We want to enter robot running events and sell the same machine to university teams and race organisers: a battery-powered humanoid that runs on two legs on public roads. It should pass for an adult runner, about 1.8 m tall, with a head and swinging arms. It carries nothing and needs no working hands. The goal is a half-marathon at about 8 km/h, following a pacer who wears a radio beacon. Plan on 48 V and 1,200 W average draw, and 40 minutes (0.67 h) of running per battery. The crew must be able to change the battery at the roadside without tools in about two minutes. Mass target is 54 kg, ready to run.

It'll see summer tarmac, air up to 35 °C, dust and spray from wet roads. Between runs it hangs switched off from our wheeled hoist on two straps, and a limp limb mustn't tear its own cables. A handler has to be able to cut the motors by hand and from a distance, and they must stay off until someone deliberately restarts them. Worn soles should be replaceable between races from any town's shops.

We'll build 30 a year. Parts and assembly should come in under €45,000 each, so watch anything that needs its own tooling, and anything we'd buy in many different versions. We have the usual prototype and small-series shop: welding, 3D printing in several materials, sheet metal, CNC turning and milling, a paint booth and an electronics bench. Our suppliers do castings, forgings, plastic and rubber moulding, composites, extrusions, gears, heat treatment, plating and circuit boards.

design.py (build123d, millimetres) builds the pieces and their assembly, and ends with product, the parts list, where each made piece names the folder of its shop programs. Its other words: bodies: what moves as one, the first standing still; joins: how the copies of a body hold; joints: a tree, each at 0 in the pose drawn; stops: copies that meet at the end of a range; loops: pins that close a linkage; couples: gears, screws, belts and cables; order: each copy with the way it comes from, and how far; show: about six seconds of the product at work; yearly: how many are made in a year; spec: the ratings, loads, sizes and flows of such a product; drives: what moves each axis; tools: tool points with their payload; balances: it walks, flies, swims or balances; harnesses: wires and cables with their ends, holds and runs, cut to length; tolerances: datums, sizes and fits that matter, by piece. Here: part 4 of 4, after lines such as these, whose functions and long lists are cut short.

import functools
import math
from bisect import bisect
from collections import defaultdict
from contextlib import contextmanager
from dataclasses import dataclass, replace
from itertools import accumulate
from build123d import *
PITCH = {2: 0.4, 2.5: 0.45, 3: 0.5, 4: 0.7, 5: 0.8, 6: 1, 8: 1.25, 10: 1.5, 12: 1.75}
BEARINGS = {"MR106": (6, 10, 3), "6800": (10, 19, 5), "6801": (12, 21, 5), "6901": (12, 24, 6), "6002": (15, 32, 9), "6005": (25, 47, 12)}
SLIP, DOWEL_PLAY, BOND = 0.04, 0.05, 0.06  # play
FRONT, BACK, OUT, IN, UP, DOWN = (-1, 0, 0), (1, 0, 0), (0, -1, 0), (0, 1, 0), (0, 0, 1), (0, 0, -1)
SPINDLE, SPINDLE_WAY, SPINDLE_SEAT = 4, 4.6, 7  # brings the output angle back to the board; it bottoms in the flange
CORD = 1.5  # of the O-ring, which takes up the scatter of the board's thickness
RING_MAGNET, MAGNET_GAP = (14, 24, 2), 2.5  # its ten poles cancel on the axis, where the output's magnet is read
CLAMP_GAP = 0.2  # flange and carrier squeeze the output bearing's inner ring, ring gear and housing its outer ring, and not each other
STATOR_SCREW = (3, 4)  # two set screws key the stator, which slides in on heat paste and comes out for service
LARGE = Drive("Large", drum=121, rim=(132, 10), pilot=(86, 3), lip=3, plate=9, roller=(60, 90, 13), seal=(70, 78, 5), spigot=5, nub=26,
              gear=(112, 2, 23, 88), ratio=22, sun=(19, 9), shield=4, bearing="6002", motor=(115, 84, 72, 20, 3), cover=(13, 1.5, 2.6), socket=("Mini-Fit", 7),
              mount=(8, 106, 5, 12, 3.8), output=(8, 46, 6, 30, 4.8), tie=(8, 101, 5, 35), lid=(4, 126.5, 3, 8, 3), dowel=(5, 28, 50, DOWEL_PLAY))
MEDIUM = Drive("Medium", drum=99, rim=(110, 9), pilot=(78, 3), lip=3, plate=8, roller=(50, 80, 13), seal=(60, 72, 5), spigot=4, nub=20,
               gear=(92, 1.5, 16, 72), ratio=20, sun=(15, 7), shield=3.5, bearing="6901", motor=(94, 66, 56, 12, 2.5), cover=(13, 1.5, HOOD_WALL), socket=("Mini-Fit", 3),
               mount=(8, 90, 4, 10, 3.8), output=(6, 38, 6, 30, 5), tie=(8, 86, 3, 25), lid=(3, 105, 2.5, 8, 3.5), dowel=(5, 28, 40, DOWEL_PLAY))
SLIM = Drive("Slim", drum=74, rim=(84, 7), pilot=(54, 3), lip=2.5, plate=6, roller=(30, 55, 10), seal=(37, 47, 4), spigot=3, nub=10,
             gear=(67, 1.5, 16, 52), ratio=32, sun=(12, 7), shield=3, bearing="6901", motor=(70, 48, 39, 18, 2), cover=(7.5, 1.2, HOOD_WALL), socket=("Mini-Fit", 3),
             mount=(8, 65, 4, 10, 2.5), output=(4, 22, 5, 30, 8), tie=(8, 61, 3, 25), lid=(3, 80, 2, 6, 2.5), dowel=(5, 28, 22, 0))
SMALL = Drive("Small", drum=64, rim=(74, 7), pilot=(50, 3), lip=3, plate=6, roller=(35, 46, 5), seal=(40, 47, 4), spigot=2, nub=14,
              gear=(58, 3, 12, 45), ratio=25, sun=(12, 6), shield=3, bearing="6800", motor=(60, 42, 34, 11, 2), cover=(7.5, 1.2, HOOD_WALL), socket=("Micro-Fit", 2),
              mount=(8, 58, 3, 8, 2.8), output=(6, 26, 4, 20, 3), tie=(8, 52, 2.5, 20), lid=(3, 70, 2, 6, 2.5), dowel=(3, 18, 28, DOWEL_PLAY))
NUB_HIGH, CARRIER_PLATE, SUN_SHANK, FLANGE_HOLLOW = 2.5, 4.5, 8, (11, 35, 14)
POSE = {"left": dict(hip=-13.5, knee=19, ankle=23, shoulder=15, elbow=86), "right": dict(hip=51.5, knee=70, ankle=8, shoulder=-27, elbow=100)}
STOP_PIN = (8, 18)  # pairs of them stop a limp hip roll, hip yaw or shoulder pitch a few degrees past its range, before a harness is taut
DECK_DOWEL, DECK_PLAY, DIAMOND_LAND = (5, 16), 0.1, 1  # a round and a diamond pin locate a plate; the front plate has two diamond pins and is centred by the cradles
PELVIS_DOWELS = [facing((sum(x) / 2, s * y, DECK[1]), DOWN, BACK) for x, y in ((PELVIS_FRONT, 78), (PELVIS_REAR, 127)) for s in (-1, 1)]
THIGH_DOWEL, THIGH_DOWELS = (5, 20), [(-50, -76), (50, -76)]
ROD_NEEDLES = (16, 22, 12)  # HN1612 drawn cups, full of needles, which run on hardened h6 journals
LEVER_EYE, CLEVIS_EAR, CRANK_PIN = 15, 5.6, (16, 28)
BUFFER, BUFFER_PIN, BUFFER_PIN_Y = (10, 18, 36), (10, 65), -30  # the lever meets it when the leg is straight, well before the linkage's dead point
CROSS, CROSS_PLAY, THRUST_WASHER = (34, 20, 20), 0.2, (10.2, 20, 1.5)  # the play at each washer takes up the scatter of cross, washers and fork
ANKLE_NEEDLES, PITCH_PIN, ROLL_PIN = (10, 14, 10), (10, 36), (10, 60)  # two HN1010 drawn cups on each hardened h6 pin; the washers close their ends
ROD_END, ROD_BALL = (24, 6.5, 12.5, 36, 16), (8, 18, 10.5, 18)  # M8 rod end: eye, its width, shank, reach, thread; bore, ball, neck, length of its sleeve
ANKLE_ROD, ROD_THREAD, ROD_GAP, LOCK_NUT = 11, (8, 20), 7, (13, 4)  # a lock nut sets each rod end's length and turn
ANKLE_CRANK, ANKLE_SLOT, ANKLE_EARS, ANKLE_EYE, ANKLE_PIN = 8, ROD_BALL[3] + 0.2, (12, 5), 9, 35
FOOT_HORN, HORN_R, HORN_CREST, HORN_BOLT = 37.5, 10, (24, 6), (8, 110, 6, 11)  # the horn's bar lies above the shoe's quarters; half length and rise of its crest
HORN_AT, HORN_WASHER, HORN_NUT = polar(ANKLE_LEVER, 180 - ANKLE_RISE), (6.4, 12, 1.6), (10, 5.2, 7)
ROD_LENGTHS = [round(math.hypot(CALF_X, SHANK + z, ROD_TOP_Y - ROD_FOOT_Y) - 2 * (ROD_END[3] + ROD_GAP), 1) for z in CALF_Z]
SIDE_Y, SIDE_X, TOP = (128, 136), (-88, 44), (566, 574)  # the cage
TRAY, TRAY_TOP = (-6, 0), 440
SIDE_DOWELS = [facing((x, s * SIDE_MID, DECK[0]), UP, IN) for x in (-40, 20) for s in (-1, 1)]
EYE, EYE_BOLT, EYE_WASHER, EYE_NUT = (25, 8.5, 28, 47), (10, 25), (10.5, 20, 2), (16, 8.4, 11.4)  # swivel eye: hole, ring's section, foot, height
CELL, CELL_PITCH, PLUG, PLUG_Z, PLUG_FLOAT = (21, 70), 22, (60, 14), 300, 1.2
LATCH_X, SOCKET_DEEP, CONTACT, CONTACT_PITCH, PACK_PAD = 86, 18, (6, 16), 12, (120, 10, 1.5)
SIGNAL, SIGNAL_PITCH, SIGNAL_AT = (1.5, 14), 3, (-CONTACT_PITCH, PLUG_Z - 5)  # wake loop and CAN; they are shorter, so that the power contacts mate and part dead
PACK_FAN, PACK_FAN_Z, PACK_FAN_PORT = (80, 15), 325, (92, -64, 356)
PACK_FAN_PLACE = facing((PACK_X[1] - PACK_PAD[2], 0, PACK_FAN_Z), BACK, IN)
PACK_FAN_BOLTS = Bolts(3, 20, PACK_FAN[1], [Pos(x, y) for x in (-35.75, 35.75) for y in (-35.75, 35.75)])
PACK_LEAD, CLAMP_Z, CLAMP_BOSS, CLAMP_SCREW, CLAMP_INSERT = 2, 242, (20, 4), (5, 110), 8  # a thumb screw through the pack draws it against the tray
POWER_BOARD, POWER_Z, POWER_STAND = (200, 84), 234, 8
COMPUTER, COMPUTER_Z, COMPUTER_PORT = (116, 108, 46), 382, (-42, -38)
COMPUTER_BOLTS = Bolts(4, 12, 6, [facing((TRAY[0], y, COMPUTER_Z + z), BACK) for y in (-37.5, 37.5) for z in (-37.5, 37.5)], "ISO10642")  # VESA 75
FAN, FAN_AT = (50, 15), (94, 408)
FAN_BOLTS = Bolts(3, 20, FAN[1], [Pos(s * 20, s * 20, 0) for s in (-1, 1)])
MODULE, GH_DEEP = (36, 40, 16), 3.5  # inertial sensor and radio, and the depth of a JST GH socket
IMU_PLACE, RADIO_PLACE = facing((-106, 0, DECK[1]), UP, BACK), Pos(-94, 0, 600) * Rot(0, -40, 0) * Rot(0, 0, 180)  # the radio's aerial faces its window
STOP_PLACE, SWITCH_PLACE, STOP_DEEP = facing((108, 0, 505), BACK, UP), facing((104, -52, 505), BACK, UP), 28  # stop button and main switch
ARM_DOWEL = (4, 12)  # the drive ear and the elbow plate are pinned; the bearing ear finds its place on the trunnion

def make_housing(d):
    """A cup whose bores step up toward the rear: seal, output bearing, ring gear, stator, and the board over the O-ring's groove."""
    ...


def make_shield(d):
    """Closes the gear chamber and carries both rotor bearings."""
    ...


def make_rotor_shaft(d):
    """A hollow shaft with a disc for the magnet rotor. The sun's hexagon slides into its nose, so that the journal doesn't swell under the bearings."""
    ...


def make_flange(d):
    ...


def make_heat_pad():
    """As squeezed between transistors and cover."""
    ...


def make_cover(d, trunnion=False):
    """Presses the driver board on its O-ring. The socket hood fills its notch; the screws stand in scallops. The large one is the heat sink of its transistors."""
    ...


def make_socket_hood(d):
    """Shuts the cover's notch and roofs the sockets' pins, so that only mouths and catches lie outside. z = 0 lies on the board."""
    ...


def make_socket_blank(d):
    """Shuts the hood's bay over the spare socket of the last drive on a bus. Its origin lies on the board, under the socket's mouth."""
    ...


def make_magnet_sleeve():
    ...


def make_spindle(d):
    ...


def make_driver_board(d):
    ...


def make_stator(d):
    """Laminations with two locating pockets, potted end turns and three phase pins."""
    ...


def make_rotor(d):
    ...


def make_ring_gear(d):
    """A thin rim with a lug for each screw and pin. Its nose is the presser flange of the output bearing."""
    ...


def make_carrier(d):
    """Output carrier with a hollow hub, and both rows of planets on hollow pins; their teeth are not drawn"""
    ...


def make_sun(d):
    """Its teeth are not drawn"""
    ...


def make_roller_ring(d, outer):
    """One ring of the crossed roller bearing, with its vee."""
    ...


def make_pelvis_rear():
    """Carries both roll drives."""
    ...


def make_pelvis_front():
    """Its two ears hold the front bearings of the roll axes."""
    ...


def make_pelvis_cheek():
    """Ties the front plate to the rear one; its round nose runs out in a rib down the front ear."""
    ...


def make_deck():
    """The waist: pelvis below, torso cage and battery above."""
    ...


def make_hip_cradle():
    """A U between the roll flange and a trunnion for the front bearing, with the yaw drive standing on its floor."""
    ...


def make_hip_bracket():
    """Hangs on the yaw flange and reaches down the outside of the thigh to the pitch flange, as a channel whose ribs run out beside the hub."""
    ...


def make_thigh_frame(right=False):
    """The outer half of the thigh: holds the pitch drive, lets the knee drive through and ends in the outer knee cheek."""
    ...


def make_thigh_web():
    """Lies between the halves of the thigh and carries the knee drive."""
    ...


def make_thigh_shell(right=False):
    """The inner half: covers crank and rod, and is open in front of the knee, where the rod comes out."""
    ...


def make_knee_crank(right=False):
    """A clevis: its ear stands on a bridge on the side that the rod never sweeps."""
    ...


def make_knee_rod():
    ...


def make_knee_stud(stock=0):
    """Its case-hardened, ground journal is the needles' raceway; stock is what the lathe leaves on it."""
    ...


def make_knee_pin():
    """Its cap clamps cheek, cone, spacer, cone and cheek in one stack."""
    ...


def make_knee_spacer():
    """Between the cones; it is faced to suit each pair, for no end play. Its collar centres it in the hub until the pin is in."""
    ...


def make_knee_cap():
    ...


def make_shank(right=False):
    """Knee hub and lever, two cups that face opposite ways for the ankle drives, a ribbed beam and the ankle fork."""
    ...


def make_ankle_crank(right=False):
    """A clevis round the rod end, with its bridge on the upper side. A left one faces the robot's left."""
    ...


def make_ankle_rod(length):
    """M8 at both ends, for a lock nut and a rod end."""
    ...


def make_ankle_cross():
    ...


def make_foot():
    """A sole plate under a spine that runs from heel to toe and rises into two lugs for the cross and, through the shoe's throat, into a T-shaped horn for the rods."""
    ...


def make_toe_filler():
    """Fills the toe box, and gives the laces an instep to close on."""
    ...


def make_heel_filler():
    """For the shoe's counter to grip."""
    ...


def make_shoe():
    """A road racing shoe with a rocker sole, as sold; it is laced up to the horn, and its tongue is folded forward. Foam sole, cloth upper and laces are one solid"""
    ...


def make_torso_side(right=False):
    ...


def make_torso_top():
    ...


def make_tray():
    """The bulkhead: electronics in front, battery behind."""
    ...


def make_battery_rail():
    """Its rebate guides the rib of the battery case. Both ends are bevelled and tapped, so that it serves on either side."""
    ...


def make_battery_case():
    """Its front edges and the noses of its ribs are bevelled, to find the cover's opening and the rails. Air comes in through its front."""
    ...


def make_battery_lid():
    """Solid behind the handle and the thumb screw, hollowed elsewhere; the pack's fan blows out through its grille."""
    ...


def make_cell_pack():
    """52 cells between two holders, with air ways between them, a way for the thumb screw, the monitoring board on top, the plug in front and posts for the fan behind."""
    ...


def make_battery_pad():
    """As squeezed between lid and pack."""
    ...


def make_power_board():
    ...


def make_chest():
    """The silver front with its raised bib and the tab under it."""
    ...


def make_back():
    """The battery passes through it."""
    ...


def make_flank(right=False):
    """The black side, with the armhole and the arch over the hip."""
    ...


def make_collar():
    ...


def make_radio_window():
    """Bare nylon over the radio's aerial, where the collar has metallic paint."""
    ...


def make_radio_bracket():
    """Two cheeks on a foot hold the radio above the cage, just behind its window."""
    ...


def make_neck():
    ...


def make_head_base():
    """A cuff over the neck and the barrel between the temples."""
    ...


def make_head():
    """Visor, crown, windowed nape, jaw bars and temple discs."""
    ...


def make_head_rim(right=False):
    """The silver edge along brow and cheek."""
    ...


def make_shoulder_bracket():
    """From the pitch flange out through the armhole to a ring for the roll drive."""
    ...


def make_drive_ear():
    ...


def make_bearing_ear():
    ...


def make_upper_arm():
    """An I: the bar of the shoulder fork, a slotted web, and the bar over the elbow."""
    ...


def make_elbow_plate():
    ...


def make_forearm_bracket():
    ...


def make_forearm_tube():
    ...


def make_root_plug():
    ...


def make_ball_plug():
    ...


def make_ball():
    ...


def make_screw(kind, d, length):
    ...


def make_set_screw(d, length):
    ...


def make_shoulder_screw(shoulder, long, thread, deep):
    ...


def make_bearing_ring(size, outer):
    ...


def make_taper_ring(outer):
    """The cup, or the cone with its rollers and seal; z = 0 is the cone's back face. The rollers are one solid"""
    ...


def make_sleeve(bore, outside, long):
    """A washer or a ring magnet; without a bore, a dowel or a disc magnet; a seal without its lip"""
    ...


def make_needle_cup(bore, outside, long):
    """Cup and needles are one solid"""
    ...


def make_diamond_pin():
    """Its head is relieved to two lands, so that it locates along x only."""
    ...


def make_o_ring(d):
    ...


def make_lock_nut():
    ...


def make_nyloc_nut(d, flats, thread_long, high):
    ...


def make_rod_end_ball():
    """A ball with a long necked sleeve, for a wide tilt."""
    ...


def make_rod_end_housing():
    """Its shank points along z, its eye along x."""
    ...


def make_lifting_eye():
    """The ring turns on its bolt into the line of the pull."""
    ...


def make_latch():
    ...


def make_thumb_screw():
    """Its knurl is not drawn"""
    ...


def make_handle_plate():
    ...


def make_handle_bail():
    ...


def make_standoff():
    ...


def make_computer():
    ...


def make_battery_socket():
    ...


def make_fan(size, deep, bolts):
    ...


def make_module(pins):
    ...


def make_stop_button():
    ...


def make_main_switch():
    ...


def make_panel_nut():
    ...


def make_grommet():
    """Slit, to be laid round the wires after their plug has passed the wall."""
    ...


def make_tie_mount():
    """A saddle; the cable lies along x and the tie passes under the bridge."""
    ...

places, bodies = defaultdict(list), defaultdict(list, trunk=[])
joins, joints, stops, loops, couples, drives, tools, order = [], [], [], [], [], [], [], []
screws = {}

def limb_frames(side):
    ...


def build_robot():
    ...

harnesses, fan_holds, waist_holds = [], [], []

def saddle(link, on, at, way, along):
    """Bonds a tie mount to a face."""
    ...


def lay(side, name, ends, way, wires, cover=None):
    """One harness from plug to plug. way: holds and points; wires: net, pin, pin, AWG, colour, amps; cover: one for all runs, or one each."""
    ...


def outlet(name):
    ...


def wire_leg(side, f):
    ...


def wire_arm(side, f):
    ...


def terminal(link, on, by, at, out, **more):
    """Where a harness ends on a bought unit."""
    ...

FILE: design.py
def wire_torso():
    front, low, top = TRAY[0] - COMPUTER[2], COMPUTER_Z - COMPUTER[1] / 2, COMPUTER_Z + COMPUTER[1] / 2
    for side, f in LIMBS.items():
        link = f["trunk"]
        lay(side, "battery", [terminal(link, "Battery socket-1", "solder", (TRAY[0] - SOCKET_DEEP, -CONTACT_PITCH, PLUG_Z), FRONT, pitch=CONTACT_PITCH), outlet(f"{side} battery")],
            [link.point(-88, -CONTACT_PITCH, 255)], [("GND", 1, 1, 9, "black", 25), ("VBAT", 2, 2, 9, "red", 25)])
    can = [(f"CAN{k}{line}", k + row, k + row, 24, colour, 0.05) for k in range(1, 5) for row, line, colour in ((1, "H", "white"), (6, "L", "blue"))]
    lay("", "computer", [terminal(trunk, "Computer-1", "Micro-Fit 2x5", (*COMPUTER_PORT, low), DOWN), outlet("computer")], [trunk.point(-58, -34, 284)],
        [("VLOGIC", 1, 1, 20, "red", 1), ("GND", 6, 6, 20, "black", 1), *can], "twisted")
    module = [(net, k, k, 28, colour, 0.3) for k, (net, colour) in enumerate(zip(("+12V", "GND", "CAN4H", "CAN4L", "STOP", "SAFE"), ("red", "black", "white", "blue", "yellow", "orange")), 1)]
    port = (MODULE[0] / 2, 0, MODULE[2] / 2)
    lay("", "sensor", [terminal(trunk.at(IMU_PLACE), "Inertial sensor-1", "JST GH 4", port, BACK), outlet("sensor")], [], module[:4], "twisted")
    lay("", "radio", [terminal(trunk.at(RADIO_PLACE), "Radio-1", "JST GH 6", port, BACK), outlet("radio")],
        [trunk.point(-126, 2, 568), saddle(trunk, "Torso top-1", (SIDE_X[0] + 10, 12, TOP[0]), DOWN, BACK), trunk.point(-54, 20, 530),
         *(saddle(trunk, "Computer-1", (front, 24, z), FRONT, DOWN) for z in (top - 8, low + 18)), trunk.point(-54, 24, 284)], module, "twisted")
    lay("", "stop", [terminal(trunk.at(STOP_PLACE), "Stop button-1", "spade 2.8", (0, 0, -STOP_DEEP), DOWN, pitch=8), outlet("stop")],
        [trunk.point(30, -8, 484), saddle(trunk, "Computer-1", (-17, 24, top), UP, (-1, 1, 0)), trunk.point(-34, 66, 432),
         saddle(trunk, "Computer-1", (-36, COMPUTER[0] / 2, low + 30), IN, DOWN), trunk.point(-46, 54, 286)], [("+12V", 1, 1, 24, "red", 0.3), ("STOP", 2, 2, 24, "yellow", 0.3)], "twisted")
    wake = [("WAKE_A", "grey"), ("WAKE_B", "brown")]
    lay("", "switch", [terminal(trunk.at(SWITCH_PLACE), "Main switch-1", "JST GH 4", (0, 0, -STOP_DEEP), DOWN), outlet("switch")],
        [trunk.point(40, -40, 470), saddle(trunk, "Computer-1", (-16, -36, top), UP, (-1, -1, 0)), trunk.point(-34, -66, 432),
         saddle(trunk, "Computer-1", (-36, -COMPUTER[0] / 2, low + 30), OUT, DOWN), trunk.point(-46, -54, 286)],
        [(net, k, k, 28, colour, 0.3) for k, (net, colour) in enumerate(wake + [("SAFE", "orange"), ("COIL", "green")], 1)], "twisted")
    lay("", "pack", [terminal(trunk, "Battery socket-1", "solder", (TRAY[0] - SOCKET_DEEP, *SIGNAL_AT), FRONT, pitch=SIGNAL_PITCH), outlet("pack")], [trunk.point(-48, SIGNAL_AT[0], 280)],
        [(net, k, k, 26, colour, 0.05) for k, (net, colour) in enumerate(wake + [("CAN4H", "white"), ("CAN4L", "blue")], 1)], "twisted")
    for n, (side, f) in enumerate(LIMBS.items(), 1):
        link = f["trunk"]
        lay(side, "fan", [terminal(link, f"Fan-{n}", "lead", (TRAY[0] - FAN[1] / 2, -FAN_AT[0] - 14, FAN_AT[1] - FAN[0] / 2), DOWN), outlet(f"{side} fan")],
            [fan_holds[n - 1], link.point(-42, -102, 256)], [("+12V", 1, 1, 26, "red", 0.13), ("GND", 2, 2, 26, "black", 0.13)], "twisted")


def lay_harnesses():
    """All wiring goes in before chest, back and collar close the torso. The long leads of stop button and main switch are plugged on as the back is offered up"""
    for side, f in LIMBS.items():
        wire_leg(side, f)
        wire_arm(side, f)
    wire_torso()
    for harness in harnesses:
        harness["after"] = order[-1]["put"][0]


LIMBS = {side: limb_frames(side) for side in POSE}
trunk = LIMBS["left"]["trunk"]
build_robot()

# ================================================================ what is made and what is bought
BLACK, GREY, BRIGHT, SILVER, GLOSS = "#141415 anodised aluminium", "#7d7a76 anodised aluminium", "aluminium", "#cfd0d2 paint", "#0c0c0f paint"
ALLOY, SOFT_ALLOY, STEEL, CASE_STEEL = "aluminium 7075-T6", "aluminium 6061-T6", "alloy steel 42CrMo4", "case-hardening steel 16MnCr5"
HARD_DOWEL = "hardened and ground dowel pin ISO 8734 {} x {}"
pieces = {}


def made(material, finish, *names, folder=None):
    pieces.update({name: {"folder": folder or name.lower().replace(" ", "_").replace("-", "_"), "material": material, "finish": finish} for name in names})


def bought(name, sold_as, material=None, finish=None, grams=None, threads=None):
    given = dict(bought=sold_as, material=material, finish=finish, grams=grams, threads=threads)
    pieces[name] = {key: value for key, value in given.items() if value}


def thread(d, start, end, male=False, pitch=None):
    return {"male": male, "d": d, "pitch": pitch or PITCH[d], "from": list(start), "to": list(end)}


def threads_under(bolts, start, end):
    return [thread(bolts.d, (p * Pos(0, 0, start)).position, (p * Pos(0, 0, end)).position) for p in bolts.places]


made(ALLOY, BLACK, "Pelvis rear plate", "Pelvis front plate", "Pelvis cheek", "Deck", "Hip cradle", "Hip bracket", "Left thigh frame", "Right thigh frame", "Thigh web",
     "Left thigh shell", "Right thigh shell", "Left knee crank", "Right knee crank", "Left shank", "Right shank", "Left ankle crank", "Right ankle crank",
     "Long ankle rod", "Short ankle rod", "Foot", "Trunnion cover")
made(ALLOY, BRIGHT, "Knee spacer", "Magnet sleeve")
made(ALLOY, GREY, "Knee cap", "Shoulder bracket", "Drive ear", "Bearing ear", "Upper arm", "Elbow plate", "Forearm bracket")
made(STEEL, "blackened steel", "Knee rod", "Knee pin", "Ankle cross")
made(CASE_STEEL, "steel", "Knee rod stud")
made(SOFT_ALLOY, BLACK, "Left torso side", "Right torso side", "Torso top", "Tray", "Battery rail", "Neck")
made(SOFT_ALLOY, BRIGHT, "Root plug", "Ball plug")
made(SOFT_ALLOY, BRIGHT, "Left forearm tube", folder="forearm_tube")
made(SOFT_ALLOY, BLACK, "Right forearm tube", folder="forearm_tube")
made(ALLOY, BRIGHT, "Knee drive cover", folder="large_cover")
made("PA12", SILVER, "Chest cover", "Back cover", "Collar", "Left head rim", "Right head rim")
made("PA12", GLOSS, "Left flank", "Right flank", "Head", "Head base")
made("PA12", "black plastic", "Radio window", "Radio bracket", "Mini-Fit blank", "Micro-Fit blank", "Battery case", "Battery lid", "Toe filler", "Heel filler")
made("rubber EPDM", "#34363b rubber", "Hand ball")
made("FR4", "green plastic", "Power board")
# The joints' ratings are at most the motor's, times the ratio, at 95% efficiency
# motor: rated and peak N m, stator and rotor grams; gear set: ring, carrier and sun grams, by their volumes; output bearing and the grams of a ring
for d, (rated, peak, stator, rotor), gear_grams, (roller, ring_grams) in ((LARGE, (4.8, 14.4, 620, 150), (382, 543, 18), ("RB6013", 150)),
                                                                          (MEDIUM, (1.75, 5.1, 265, 70), (179, 305, 8), ("RB5013", 135)),
                                                                          (SLIM, (1.4, 4.1, 220, 70), (101, 120, 5), ("RB3010", 60)),
                                                                          (SMALL, (0.66, 1.95, 104, 33), (63, 90, 4), ("RAU3505", 11))):
    n = d.name
    made(ALLOY, BLACK, f"{n} housing", f"{n} cover")
    made(ALLOY, BRIGHT, f"{n} shield", f"{n} rotor shaft", f"{n} output flange")
    made("stainless steel 304", "stainless steel", f"{n} encoder spindle")
    made("FR4", "black plastic", f"{n} driver board")
    made("PA12", "black plastic", f"{n} socket hood")
    motor = f"frameless BLDC motor {d.motor[0]} x {d.motor[3]}, 48 V, {rated} N m rated, {peak} N m peak"
    bought(f"{n} stator", motor, "steel", "copper", stator)
    bought(f"{n} rotor", motor, "steel", "steel", rotor)
    gear_set = f"two-stage planetary reducer set {d.gear[0]} mm, {d.ratio}:1"
    tapped = threads_under(d.output_bolts, d.z_flange - CLAMP_GAP - d.face, d.z_gear - CARRIER_PLATE - d.face)
    for part_name, grams, holes in zip(("ring gear", "planet carrier", "sun gear"), gear_grams, (None, tapped, None)):
        bought(f"{n} {part_name}", gear_set, "steel", "steel", grams, holes)
    for which in ("outer", "inner"):
        bought(f"{n} output bearing {which} ring", "crossed roller bearing {} {} x {} x {}".format(roller, *d.roller), "steel", "steel", ring_grams)
    bought(f"{n} lip seal", "shaft lip seal {} x {} x {}".format(*d.seal), "rubber NBR", "black rubber")
    if d is SLIM:
        bought(f"{n} output dowel", HARD_DOWEL.format(*d.dowel), "steel", "steel")
    else:
        bought(f"{n} output dowel", "ISO2338 {}x{}".format(*d.dowel))
    bought(f"{n} O-ring", f"ORING {d.o_ring}x{CORD}")
for which in ("outer", "inner"):
    for size in filter(str.isdigit, BEARINGS):
        bought(f"Bearing {size} {which} ring", f"BEARING {size}")
    bought(f"Bearing MR106 {which} ring", "miniature ball bearing MR106ZZ 6 x 10 x 3", "steel", "steel")
for which, grams in (("outer", 36), ("inner", 64)):
    bought(f"Bearing 32004 {which} ring", "tapered roller bearing 32004 20 x 42 x 15, greased, with seal ring, 27 kN static", "steel", "steel", grams)
for name, (kind, d, length) in screws.items():
    bought(name, f"{kind} {'' if kind == 'TAPPING' else 'M'}{d}x{length}")
bought("Rotor encoder magnet", "encoder ring magnet 24 x 14 x 2, 10 poles on its face", "steel", "nickel", 4.5)
bought("Heat pad", "self-adhesive thermal gap pad 72 x 10 x 1.5, 6 W/mK", "silicone", "#7f93b5 rubber", 3)
bought("Output encoder magnet", "encoder magnet 4 x 2, NdFeB N35SH, diametrally magnetised", "steel", "nickel")
bought("Horn bolt", "shoulder screw {} x {}, M{}, 12.9".format(*HORN_BOLT), "steel", "blackened steel", threads=[thread(HORN_BOLT[2], (0, 0, 0), (0, 0, -HORN_BOLT[3]), True)])
bought("Horn washer", "ISO7089 M6")
bought("Horn nut", "ISO7040 M6")
bought("Lock nut", "ISO4035 M8")
bought("Knee needle bearing", "full-complement drawn cup needle bearing HN1612 {} x {} x {}, greased, 20 kN static".format(*ROD_NEEDLES), "steel", "steel")
bought("Ankle needle bearing", "full-complement drawn cup needle bearing HN1010 {} x {} x {}, greased, 10 kN static".format(*ANKLE_NEEDLES), "steel", "steel")
bought("Ankle thrust washer", "PTFE-lined thrust washer {} x {} x {}".format(*THRUST_WASHER), "phosphor bronze", "bronze")
bought("Diamond pin", "hardened diamond locating pin {} x {}, lands {} wide".format(*DECK_DOWEL, DIAMOND_LAND), "steel", "steel")
for name, sizes in (("Thigh dowel", THIGH_DOWEL), ("Deck dowel", DECK_DOWEL), ("Arm dowel", ARM_DOWEL)):
    bought(name, "ISO2338 {}x{}".format(*sizes))
for name, sizes in (("Ankle crank pin", (ROD_BALL[0], ANKLE_PIN)), ("Knee buffer pin", BUFFER_PIN), ("Stop pin", STOP_PIN)):
    bought(name, HARD_DOWEL.format(*sizes), "steel", "steel")
for name, sizes in (("Ankle pitch pin", PITCH_PIN), ("Ankle roll pin", ROLL_PIN), ("Knee crank pin", CRANK_PIN)):
    bought(name, "needle bearing shaft {} h6 x {}, 100Cr6, 60 HRC, ground".format(*sizes), "steel", "steel")
bought("Knee buffer", "polyurethane buffer sleeve {} x {} x {}, 90 Shore A".format(*BUFFER), "TPU", "black rubber")
ROD_END_NAME = "high-misalignment rod end bearing M8, female, 8 bore, 32 degrees of tilt each way, 12 kN static"
bought("Rod end housing", ROD_END_NAME, "steel", "steel", threads=[thread(ROD_THREAD[0], (0, 0, ROD_END[3]), (0, 0, ROD_END[3] - ROD_END[4]))])
bought("Rod end ball", ROD_END_NAME, "steel", "steel")
bought("Running shoe", "running shoe, size 45, laced", "fabric", "white fabric", 230)
bought("Lifting eye", "swivel lifting eye bolt M{} x {}, 400 kg in any direction".format(*EYE_BOLT), "steel", "zinc steel", threads=[thread(EYE_BOLT[0], (0, 0, 0), (0, 0, -EYE_BOLT[1]), True)])
bought("Eye washer", "ISO7089 M10")
bought("Eye nut", "ISO7040 M10")
bought("Battery latch", "spring index plunger M8, 5 mm pin", "steel", "black plastic", 22, [thread(8, (0, 0, 0), (0, 0, 8), True)])
bought("Battery thumb screw", "knurled thumb screw M{} x {}".format(*CLAMP_SCREW), "steel", "blackened steel",
       threads=[thread(CLAMP_SCREW[0], (0, 0, 16 - CLAMP_SCREW[1]), (0, 0, -CLAMP_SCREW[1]), True)])
bought("Thread insert", "steel thread insert M5 in M8 x 6, with thread lock", "steel", "steel",
       threads=[thread(d, (0, 0, 0), (0, 0, TRAY[1] - TRAY[0]), male) for d, male in ((CLAMP_SCREW[0], False), (CLAMP_INSERT, True))])
for name in ("Handle plate", "Handle bail"):
    bought(name, "folding handle 100 mm with return spring, 250 N", "steel", "blackened steel")
bought("Battery pack", "Li-ion battery pack 13S4P 21700, 48 V 20 Ah, with BMS protection, soft-start output switch, CAN, thermistors, 12 V fan output, 60 A fuse and blind-mate plug, board and cell joints coated, vents free",
       "steel", "#2a5d9f plastic", 4000, threads_under(PACK_FAN_BOLTS.at(PACK_FAN_PLACE), 0, -7))
bought("Pack fan", "fan 80 x 15, 12 V 2.5 W", "PBT-GF30", "black plastic", 60)
BLIND_MATE = "blind-mate battery connector, 4 floating contacts, 60 V 60 A each, and 4 signal contacts"
bought("Battery socket", BLIND_MATE, "PA6-GF30", "black plastic", 35)
bought("Battery contact", BLIND_MATE, "brass", "brass", 4)
bought("Signal contact", BLIND_MATE, "brass", "brass")
bought("Battery pad", "self-adhesive foam pad 120 x 10 x 2", "foam", "black rubber", 0.4)
bought("Computer", "embedded computer, 4 CAN FD ports, 18 to 60 V 40 W, with buffer battery", "aluminium", "dark grey paint", 620, threads_under(COMPUTER_BOLTS, 0, -8))
bought("Inertial sensor", "IMU module, CAN, 12 V 1 W", "aluminium", "#d9731a paint", 45)
bought("Radio", "UWB beacon tracker and radio stop receiver, CAN, 12 V 2 W", "PA6-GF30", "black plastic", 40)
bought("Fan", "fan 50 x 15, 12 V 1.5 W", "PBT-GF30", "black plastic", 28)
bought("Standoff", "hexagon standoff M3 x 8, male and female", "brass", "brass", threads=[thread(3, (0, 0, 0), (0, 0, -6)), thread(3, (0, 0, -POWER_STAND), (0, 0, -POWER_STAND - 5), True)])
bought("Stop button", "emergency stop button 16 mm, normally closed, 30 V 2 A", "PA6", "red plastic", 20, [thread(16, (0, 0, 0), (0, 0, -12), True, 1)])
bought("Main switch", "rotary switch 16 mm, two poles, off - on - start, spring return from start, 30 V 1 A, IP65", "PA6", "black plastic", 18, [thread(16, (0, 0, 0), (0, 0, -12), True, 1)])
for name in ("Stop button nut", "Main switch nut"):
    bought(name, "panel nut M16 x 1", "brass", "nickel", threads=[thread(16, (0, 0, -3), (0, 0, -7), pitch=1)])
bought("Tie mount", "bonded cable tie mount 15 x 10", "PA6", "black plastic", 0.6)
bought("Grommet", "split cable grommet 16 mm for 4 mm cable", "rubber EPDM", "black rubber", 2)


def placed(holes, depth=12):
    """Dowel holes that lie far apart are held to a close position."""
    return {"features": [{"at": [round(v, 2) for v in (p * Pos(0, 0, depth)).position], "position": 0.1} for p in holes]}


tolerances = {"Deck": placed(PELVIS_DOWELS + SIDE_DOWELS, 4), "Pelvis front plate": placed(PELVIS_DOWELS[:2]), "Pelvis rear plate": placed(PELVIS_DOWELS[2:]),
              "Left torso side": placed(SIDE_DOWELS[::2]), "Right torso side": placed(SIDE_DOWELS[1::2]),
              # Dowels without play: flange and link are screwed together on the bench, reamed as one, and kept as a set
              "together": [["Slim output flange", mate] for mate in ("Left ankle crank", "Right ankle crank", "Shoulder bracket")]}
for size in (LARGE, MEDIUM):  # the shield slides into the ring gear's bore
    for piece, across, band in (("housing", size.gear[0], "H8"), ("shield", size.gear[0] - SLIP, "h7")):
        tolerances[f"{size.name} {piece}"] = {"features": [{"at": [across / 2, 0, size.z_shield - size.shield / 2], "size": band}]}

STRIDE = [dict(hip=25, knee=35, ankle=5, shoulder=-12, elbow=92), POSE["left"] | dict(shoulder=25), dict(hip=5, knee=105, ankle=-20, shoulder=5, elbow=90), POSE["right"]]
AXES = dict(hip="hip pitch", knee="knee", ankle="ankle pitch", shoulder="shoulder pitch", elbow="elbow")
show = [{"move": {f"{side} {axis}": STRIDE[(beat + lag) % 4][key] - POSE[side][key] for side, lag in (("left", 2), ("right", 0)) for key, axis in AXES.items()}, "seconds": 0.5} for beat in range(8)]
SIDE_STEP = {"right hip roll": 18, "right hip yaw": 25, "right ankle roll": 15, "left hip roll": 6, "left hip yaw": -12, "left ankle roll": -6, "left shoulder roll": 55, "right shoulder roll": 55,
             "left elbow": -50, "right elbow": -60}
show += [{"move": SIDE_STEP, "seconds": 1.2}, {"move": dict.fromkeys([*SIDE_STEP, "left shoulder pitch"], 0), "seconds": 1.2}]


def copies(name, piece):
    return [place * piece for place in places[name]]


if __name__ == "__main__":
    assembly = Compound(children=[
        *copies("Pelvis rear plate", make_pelvis_rear()),  # Pelvis rear plate
        *copies("Pelvis front plate", make_pelvis_front()),  # Pelvis front plate
        *copies("Pelvis cheek", make_pelvis_cheek()),  # Pelvis cheek
        *copies("Deck", make_deck()),  # Deck
        *copies("Hip cradle", make_hip_cradle()),  # Hip cradle
        *copies("Hip bracket", make_hip_bracket()),  # Hip bracket
        *copies("Left thigh frame", make_thigh_frame()),  # Left thigh frame
        *copies("Right thigh frame", make_thigh_frame(right=True)),  # Right thigh frame
        *copies("Thigh web", make_thigh_web()),  # Thigh web
        *copies("Left thigh shell", make_thigh_shell()),  # Left thigh shell
        *copies("Right thigh shell", make_thigh_shell(right=True)),  # Right thigh shell
        *copies("Left knee crank", make_knee_crank()),  # Left knee crank
        *copies("Right knee crank", make_knee_crank(right=True)),  # Right knee crank
        *copies("Knee spacer", make_knee_spacer()),  # Knee spacer
        *copies("Left shank", make_shank()),  # Left shank
        *copies("Right shank", make_shank(right=True)),  # Right shank
        *copies("Left ankle crank", make_ankle_crank()),  # Left ankle crank
        *copies("Right ankle crank", make_ankle_crank(right=True)),  # Right ankle crank
        *copies("Long ankle rod", make_ankle_rod(ROD_LENGTHS[0])),  # Long ankle rod
        *copies("Short ankle rod", make_ankle_rod(ROD_LENGTHS[1])),  # Short ankle rod
        *copies("Foot", make_foot()),  # Foot
        *copies("Trunnion cover", make_cover(SMALL, trunnion=True)),  # Trunnion cover
        *copies("Knee cap", make_knee_cap()),  # Knee cap
        *copies("Shoulder bracket", make_shoulder_bracket()),  # Shoulder bracket
        *copies("Drive ear", make_drive_ear()),  # Drive ear
        *copies("Bearing ear", make_bearing_ear()),  # Bearing ear
        *copies("Upper arm", make_upper_arm()),  # Upper arm
        *copies("Elbow plate", make_elbow_plate()),  # Elbow plate
        *copies("Forearm bracket", make_forearm_bracket()),  # Forearm bracket
        *copies("Knee rod", make_knee_rod()),  # Knee rod
        *copies("Knee pin", make_knee_pin()),  # Knee pin

        *copies("Knee rod stud", make_knee_stud()),  # Knee rod stud
        *copies("Ankle cross", make_ankle_cross()),  # Ankle cross
        *copies("Left torso side", make_torso_side()),  # Left torso side
        *copies("Right torso side", make_torso_side(right=True)),  # Right torso side
        *copies("Torso top", make_torso_top()),  # Torso top
        *copies("Tray", make_tray()),  # Tray
        *copies("Battery rail", make_battery_rail()),  # Battery rail
        *copies("Neck", make_neck()),  # Neck
        *copies("Root plug", make_root_plug()),  # Root plug
        *copies("Ball plug", make_ball_plug()),  # Ball plug
        *copies("Left forearm tube", make_forearm_tube()),  # Left forearm tube
        *copies("Right forearm tube", make_forearm_tube()),  # Right forearm tube
        *copies("Knee drive cover", make_cover(LARGE)),  # Knee drive cover
        *copies("Mini-Fit blank", make_socket_blank(SLIM)),  # Mini-Fit blank
        *copies("Micro-Fit blank", make_socket_blank(SMALL)),  # Micro-Fit blank
        *copies("Magnet sleeve", make_magnet_sleeve()),  # Magnet sleeve
        *copies("Chest cover", make_chest()),  # Chest cover
        *copies("Back cover", make_back()),  # Back cover
        *copies("Collar", make_collar()),  # Collar
        *copies("Left head rim", make_head_rim()),  # Left head rim
        *copies("Right head rim", make_head_rim(right=True)),  # Right head rim
        *copies("Left flank", make_flank()),  # Left flank
        *copies("Right flank", make_flank(right=True)),  # Right flank
        *copies("Head", make_head()),  # Head
        *copies("Head base", make_head_base()),  # Head base
        *copies("Radio window", make_radio_window()),  # Radio window
        *copies("Radio bracket", make_radio_bracket()),  # Radio bracket
        *copies("Battery case", make_battery_case()),  # Battery case
        *copies("Battery lid", make_battery_lid()),  # Battery lid
        *copies("Toe filler", make_toe_filler()),  # Toe filler
        *copies("Heel filler", make_heel_filler()),  # Heel filler
        *copies("Hand ball", make_ball()),  # Hand ball
        *copies("Power board", make_power_board()),  # Power board
        *copies("Large housing", make_housing(LARGE)),  # Large housing
        *copies("Large cover", make_cover(LARGE)),  # Large cover
        *copies("Large socket hood", make_socket_hood(LARGE)),  # Large socket hood
        *copies("Large shield", make_shield(LARGE)),  # Large shield
        *copies("Large rotor shaft", make_rotor_shaft(LARGE)),  # Large rotor shaft
        *copies("Large output flange", make_flange(LARGE)),  # Large output flange
        *copies("Large encoder spindle", make_spindle(LARGE)),  # Large encoder spindle
        *copies("Large driver board", make_driver_board(LARGE)),  # Large driver board
        *copies("Large stator", make_stator(LARGE)),  # Large stator
        *copies("Large rotor", make_rotor(LARGE)),  # Large rotor
        *copies("Large ring gear", make_ring_gear(LARGE)),  # Large ring gear
        *copies("Large planet carrier", make_carrier(LARGE)),  # Large planet carrier
        *copies("Large sun gear", make_sun(LARGE)),  # Large sun gear
        *copies("Large output bearing outer ring", make_roller_ring(LARGE, outer=True)),  # Large output bearing outer ring
        *copies("Large output bearing inner ring", make_roller_ring(LARGE, outer=False)),  # Large output bearing inner ring
        *copies("Large lip seal", make_sleeve(*LARGE.seal)),  # Large lip seal
        *copies("Large output dowel", make_sleeve(0, *LARGE.dowel[:2])),  # Large output dowel
        *copies("Large O-ring", make_o_ring(LARGE)),  # Large O-ring
        *copies("Medium housing", make_housing(MEDIUM)),  # Medium housing
        *copies("Medium cover", make_cover(MEDIUM)),  # Medium cover
        *copies("Medium socket hood", make_socket_hood(MEDIUM)),  # Medium socket hood
        *copies("Medium shield", make_shield(MEDIUM)),  # Medium shield
        *copies("Medium rotor shaft", make_rotor_shaft(MEDIUM)),  # Medium rotor shaft
        *copies("Medium output flange", make_flange(MEDIUM)),  # Medium output flange
        *copies("Medium encoder spindle", make_spindle(MEDIUM)),  # Medium encoder spindle
        *copies("Medium driver board", make_driver_board(MEDIUM)),  # Medium driver board
        *copies("Medium stator", make_stator(MEDIUM)),  # Medium stator
        *copies("Medium rotor", make_rotor(MEDIUM)),  # Medium rotor
        *copies("Medium ring gear", make_ring_gear(MEDIUM)),  # Medium ring gear
        *copies("Medium planet carrier", make_carrier(MEDIUM)),  # Medium planet carrier
        *copies("Medium sun gear", make_sun(MEDIUM)),  # Medium sun gear
        *copies("Medium output bearing outer ring", make_roller_ring(MEDIUM, outer=True)),  # Medium output bearing outer ring
        *copies("Medium output bearing inner ring", make_roller_ring(MEDIUM, outer=False)),  # Medium output bearing inner ring
        *copies("Medium lip seal", make_sleeve(*MEDIUM.seal)),  # Medium lip seal
        *copies("Medium output dowel", make_sleeve(0, *MEDIUM.dowel[:2])),  # Medium output dowel
        *copies("Medium O-ring", make_o_ring(MEDIUM)),  # Medium O-ring
        *copies("Slim housing", make_housing(SLIM)),  # Slim housing
        *copies("Slim cover", make_cover(SLIM)),  # Slim cover
        *copies("Slim socket hood", make_socket_hood(SLIM)),  # Slim socket hood
        *copies("Slim shield", make_shield(SLIM)),  # Slim shield
        *copies("Slim rotor shaft", make_rotor_shaft(SLIM)),  # Slim rotor shaft
        *copies("Slim output flange", make_flange(SLIM)),  # Slim output flange
        *copies("Slim encoder spindle", make_spindle(SLIM)),  # Slim encoder spindle
        *copies("Slim driver board", make_driver_board(SLIM)),  # Slim driver board
        *copies("Slim stator", make_stator(SLIM)),  # Slim stator
        *copies("Slim rotor", make_rotor(SLIM)),  # Slim rotor
        *copies("Slim ring gear", make_ring_gear(SLIM)),  # Slim ring gear
        *copies("Slim planet carrier", make_carrier(SLIM)),  # Slim planet carrier
        *copies("Slim sun gear", make_sun(SLIM)),  # Slim sun gear
        *copies("Slim output bearing outer ring", make_roller_ring(SLIM, outer=True)),  # Slim output bearing outer ring
        *copies("Slim output bearing inner ring", make_roller_ring(SLIM, outer=False)),  # Slim output bearing inner ring
        *copies("Slim lip seal", make_sleeve(*SLIM.seal)),  # Slim lip seal
        *copies("Slim output dowel", make_sleeve(0, *SLIM.dowel[:2])),  # Slim output dowel
        *copies("Slim O-ring", make_o_ring(SLIM)),  # Slim O-ring
        *copies("Small housing", make_housing(SMALL)),  # Small housing
        *copies("Small cover", make_cover(SMALL)),  # Small cover
        *copies("Small socket hood", make_socket_hood(SMALL)),  # Small socket hood
        *copies("Small shield", make_shield(SMALL)),  # Small shield
        *copies("Small rotor shaft", make_rotor_shaft(SMALL)),  # Small rotor shaft
        *copies("Small output flange", make_flange(SMALL)),  # Small output flange
        *copies("Small encoder spindle", make_spindle(SMALL)),  # Small encoder spindle
        *copies("Small driver board", make_driver_board(SMALL)),  # Small driver board
        *copies("Small stator", make_stator(SMALL)),  # Small stator
        *copies("Small rotor", make_rotor(SMALL)),  # Small rotor
        *copies("Small ring gear", make_ring_gear(SMALL)),  # Small ring gear
        *copies("Small planet carrier", make_carrier(SMALL)),  # Small planet carrier
        *copies("Small sun gear", make_sun(SMALL)),  # Small sun gear
        *copies("Small output bearing outer ring", make_roller_ring(SMALL, outer=True)),  # Small output bearing outer ring
        *copies("Small output bearing inner ring", make_roller_ring(SMALL, outer=False)),  # Small output bearing inner ring
        *copies("Small lip seal", make_sleeve(*SMALL.seal)),  # Small lip seal
        *copies("Small output dowel", make_sleeve(0, *SMALL.dowel[:2])),  # Small output dowel
        *copies("Small O-ring", make_o_ring(SMALL)),  # Small O-ring
        *copies("Bearing MR106 outer ring", make_bearing_ring("MR106", outer=True)),  # Bearing MR106 outer ring
        *copies("Bearing MR106 inner ring", make_bearing_ring("MR106", outer=False)),  # Bearing MR106 inner ring
        *copies("Bearing 6800 outer ring", make_bearing_ring("6800", outer=True)),  # Bearing 6800 outer ring
        *copies("Bearing 6800 inner ring", make_bearing_ring("6800", outer=False)),  # Bearing 6800 inner ring
        *copies("Bearing 6801 outer ring", make_bearing_ring("6801", outer=True)),  # Bearing 6801 outer ring
        *copies("Bearing 6801 inner ring", make_bearing_ring("6801", outer=False)),  # Bearing 6801 inner ring
        *copies("Bearing 6901 outer ring", make_bearing_ring("6901", outer=True)),  # Bearing 6901 outer ring
        *copies("Bearing 6901 inner ring", make_bearing_ring("6901", outer=False)),  # Bearing 6901 inner ring
        *copies("Bearing 6005 outer ring", make_bearing_ring("6005", outer=True)),  # Bearing 6005 outer ring
        *copies("Bearing 6005 inner ring", make_bearing_ring("6005", outer=False)),  # Bearing 6005 inner ring
        *copies("Bearing 6002 outer ring", make_bearing_ring("6002", outer=True)),  # Bearing 6002 outer ring
        *copies("Bearing 6002 inner ring", make_bearing_ring("6002", outer=False)),  # Bearing 6002 inner ring
        *copies("Bearing 32004 outer ring", make_taper_ring(outer=True)),  # Bearing 32004 outer ring
        *copies("Bearing 32004 inner ring", make_taper_ring(outer=False)),  # Bearing 32004 inner ring
        *copies("Cap screw M5x35 with thread lock", make_screw("ISO4762", 5, 35)),  # Cap screw M5x35 with thread lock
        *copies("Cap screw M3x8 with thread lock", make_screw("ISO4762", 3, 8)),  # Cap screw M3x8 with thread lock
        *copies("Cap screw M5x12 with thread lock", make_screw("ISO4762", 5, 12)),  # Cap screw M5x12 with thread lock
        *copies("Cap screw M6x30 with thread lock", make_screw("ISO4762", 6, 30)),  # Cap screw M6x30 with thread lock
        *copies("Cap screw M3x25 with thread lock", make_screw("ISO4762", 3, 25)),  # Cap screw M3x25 with thread lock
        *copies("Cap screw M2.5x8 with thread lock", make_screw("ISO4762", 2.5, 8)),  # Cap screw M2.5x8 with thread lock
        *copies("Cap screw M4x10 with thread lock", make_screw("ISO4762", 4, 10)),  # Cap screw M4x10 with thread lock
        *copies("Cap screw M4x12 with thread lock", make_screw("ISO4762", 4, 12)),  # Cap screw M4x12 with thread lock
        *copies("Countersunk screw M4x12 with thread lock", make_screw("ISO10642", 4, 12)),  # Countersunk screw M4x12 with thread lock
        *copies("Cap screw M3x10 with thread lock", make_screw("ISO4762", 3, 10)),  # Cap screw M3x10 with thread lock
        *copies("Cap screw M3x20 with thread lock", make_screw("ISO4762", 3, 20)),  # Cap screw M3x20 with thread lock
        *copies("Cap screw M3x6 with thread lock", make_screw("ISO4762", 3, 6)),  # Cap screw M3x6 with thread lock
        *copies("Cap screw M5x16 with thread lock", make_screw("ISO4762", 5, 16)),  # Cap screw M5x16 with thread lock
        *copies("Cap screw M3x16 with thread lock", make_screw("ISO4762", 3, 16)),  # Cap screw M3x16 with thread lock
        *copies("Cap screw M4x16 with thread lock", make_screw("ISO4762", 4, 16)),  # Cap screw M4x16 with thread lock
        *copies("Cap screw M2.5x20 with thread lock", make_screw("ISO4762", 2.5, 20)),  # Cap screw M2.5x20 with thread lock
        *copies("Cap screw M2x6 with thread lock", make_screw("ISO4762", 2, 6)),  # Cap screw M2x6 with thread lock
        *copies("Cap screw M4x20 with thread lock", make_screw("ISO4762", 4, 20)),  # Cap screw M4x20 with thread lock
        *copies("Cap screw M4x35 with thread lock", make_screw("ISO4762", 4, 35)),  # Cap screw M4x35 with thread lock
        *copies("Button screw M4x12 with thread lock", make_screw("ISO7380", 4, 12)),  # Button screw M4x12 with thread lock
        *copies("Cap screw M5x25 with thread lock", make_screw("ISO4762", 5, 25)),  # Cap screw M5x25 with thread lock
        *copies("Cap screw M5x30 with thread lock", make_screw("ISO4762", 5, 30)),  # Cap screw M5x30 with thread lock
        *copies("Tapping screw 2.9x16", make_screw("TAPPING", 2.9, 16)),  # Tapping screw 2.9x16
        *copies("Tapping screw 2.9x13", make_screw("TAPPING", 2.9, 13)),  # Tapping screw 2.9x13
        *copies("Tapping screw 2.9x9.5", make_screw("TAPPING", 2.9, 9.5)),  # Tapping screw 2.9x9.5
        *copies("Set screw M3x4 with thread lock", make_set_screw(*STATOR_SCREW)),  # Set screw M3x4 with thread lock
        *copies("Heat pad", make_heat_pad()),  # Heat pad
        *copies("Rotor encoder magnet", make_sleeve(*RING_MAGNET)),  # Rotor encoder magnet
        *copies("Output encoder magnet", make_sleeve(0, SPINDLE, 2)),  # Output encoder magnet
        *copies("Lock nut", make_lock_nut()),  # Lock nut
        *copies("Knee needle bearing", make_needle_cup(*ROD_NEEDLES)),  # Knee needle bearing
        *copies("Ankle needle bearing", make_needle_cup(*ANKLE_NEEDLES)),  # Ankle needle bearing
        *copies("Ankle thrust washer", make_sleeve(*THRUST_WASHER)),  # Ankle thrust washer
        *copies("Thigh dowel", make_sleeve(0, *THIGH_DOWEL)),  # Thigh dowel
        *copies("Ankle pitch pin", make_sleeve(0, *PITCH_PIN)),  # Ankle pitch pin
        *copies("Ankle roll pin", make_sleeve(0, *ROLL_PIN)),  # Ankle roll pin
        *copies("Ankle crank pin", make_sleeve(0, ROD_BALL[0], ANKLE_PIN)),  # Ankle crank pin
        *copies("Deck dowel", make_sleeve(0, *DECK_DOWEL)),  # Deck dowel
        *copies("Diamond pin", make_diamond_pin()),  # Diamond pin
        *copies("Arm dowel", make_sleeve(0, *ARM_DOWEL)),  # Arm dowel
        *copies("Stop pin", make_sleeve(0, *STOP_PIN)),  # Stop pin
        *copies("Knee crank pin", make_sleeve(0, *CRANK_PIN)),  # Knee crank pin
        *copies("Knee buffer pin", make_sleeve(0, *BUFFER_PIN)),  # Knee buffer pin
        *copies("Knee buffer", make_sleeve(*BUFFER)),  # Knee buffer
        *copies("Horn bolt", make_shoulder_screw(*HORN_BOLT)),  # Horn bolt
        *copies("Horn washer", make_sleeve(*HORN_WASHER)),  # Horn washer
        *copies("Horn nut", make_nyloc_nut(HORN_BOLT[2], *HORN_NUT)),  # Horn nut
        *copies("Rod end housing", make_rod_end_housing()),  # Rod end housing
        *copies("Rod end ball", make_rod_end_ball()),  # Rod end ball
        *copies("Running shoe", make_shoe()),  # Running shoe
        *copies("Lifting eye", make_lifting_eye()),  # Lifting eye
        *copies("Eye washer", make_sleeve(*EYE_WASHER)),  # Eye washer
        *copies("Eye nut", make_nyloc_nut(EYE_BOLT[0], *EYE_NUT)),  # Eye nut
        *copies("Battery latch", make_latch()),  # Battery latch
        *copies("Battery thumb screw", make_thumb_screw()),  # Battery thumb screw
        *copies("Thread insert", make_sleeve(CLAMP_SCREW[0], CLAMP_INSERT, TRAY[1] - TRAY[0])),  # Thread insert
        *copies("Handle plate", make_handle_plate()),  # Handle plate
        *copies("Handle bail", make_handle_bail()),  # Handle bail
        *copies("Battery pack", make_cell_pack()),  # Battery pack
        *copies("Battery socket", make_battery_socket()),  # Battery socket
        *copies("Battery contact", make_sleeve(0, *CONTACT)),  # Battery contact
        *copies("Signal contact", make_sleeve(0, *SIGNAL)),  # Signal contact
        *copies("Battery pad", make_battery_pad()),  # Battery pad
        *copies("Computer", make_computer()),  # Computer
        *copies("Inertial sensor", make_module(pins=4)),  # Inertial sensor
        *copies("Radio", make_module(pins=6)),  # Radio
        *copies("Fan", make_fan(*FAN, FAN_BOLTS)),  # Fan
        *copies("Pack fan", make_fan(*PACK_FAN, PACK_FAN_BOLTS)),  # Pack fan
        *copies("Standoff", make_standoff()),  # Standoff
        *copies("Stop button", make_stop_button()),  # Stop button
        *copies("Stop button nut", make_panel_nut()),  # Stop button nut
        *copies("Main switch", make_main_switch()),  # Main switch
        *copies("Main switch nut", make_panel_nut()),  # Main switch nut
        *copies("Tie mount", make_tie_mount()),  # Tie mount
        *copies("Grommet", make_grommet()),  # Grommet
    ])

product = {
    "name": "Bipedal running humanoid robot",
    "yearly": 30,
    "pieces": pieces,
    "bodies": bodies,
    "joins": joins,
    "joints": joints,
    "stops": stops,
    "loops": loops,
    "couples": couples,
    "drives": drives,
    "tools": tools,
    "balances": True,
    "harnesses": harnesses,
    "tolerances": tolerances,
    "order": order,
    "show": show,
    "spec": {"grams": 54000, "volts": 48, "watts": 1200, "run_hours": 0.67},
}
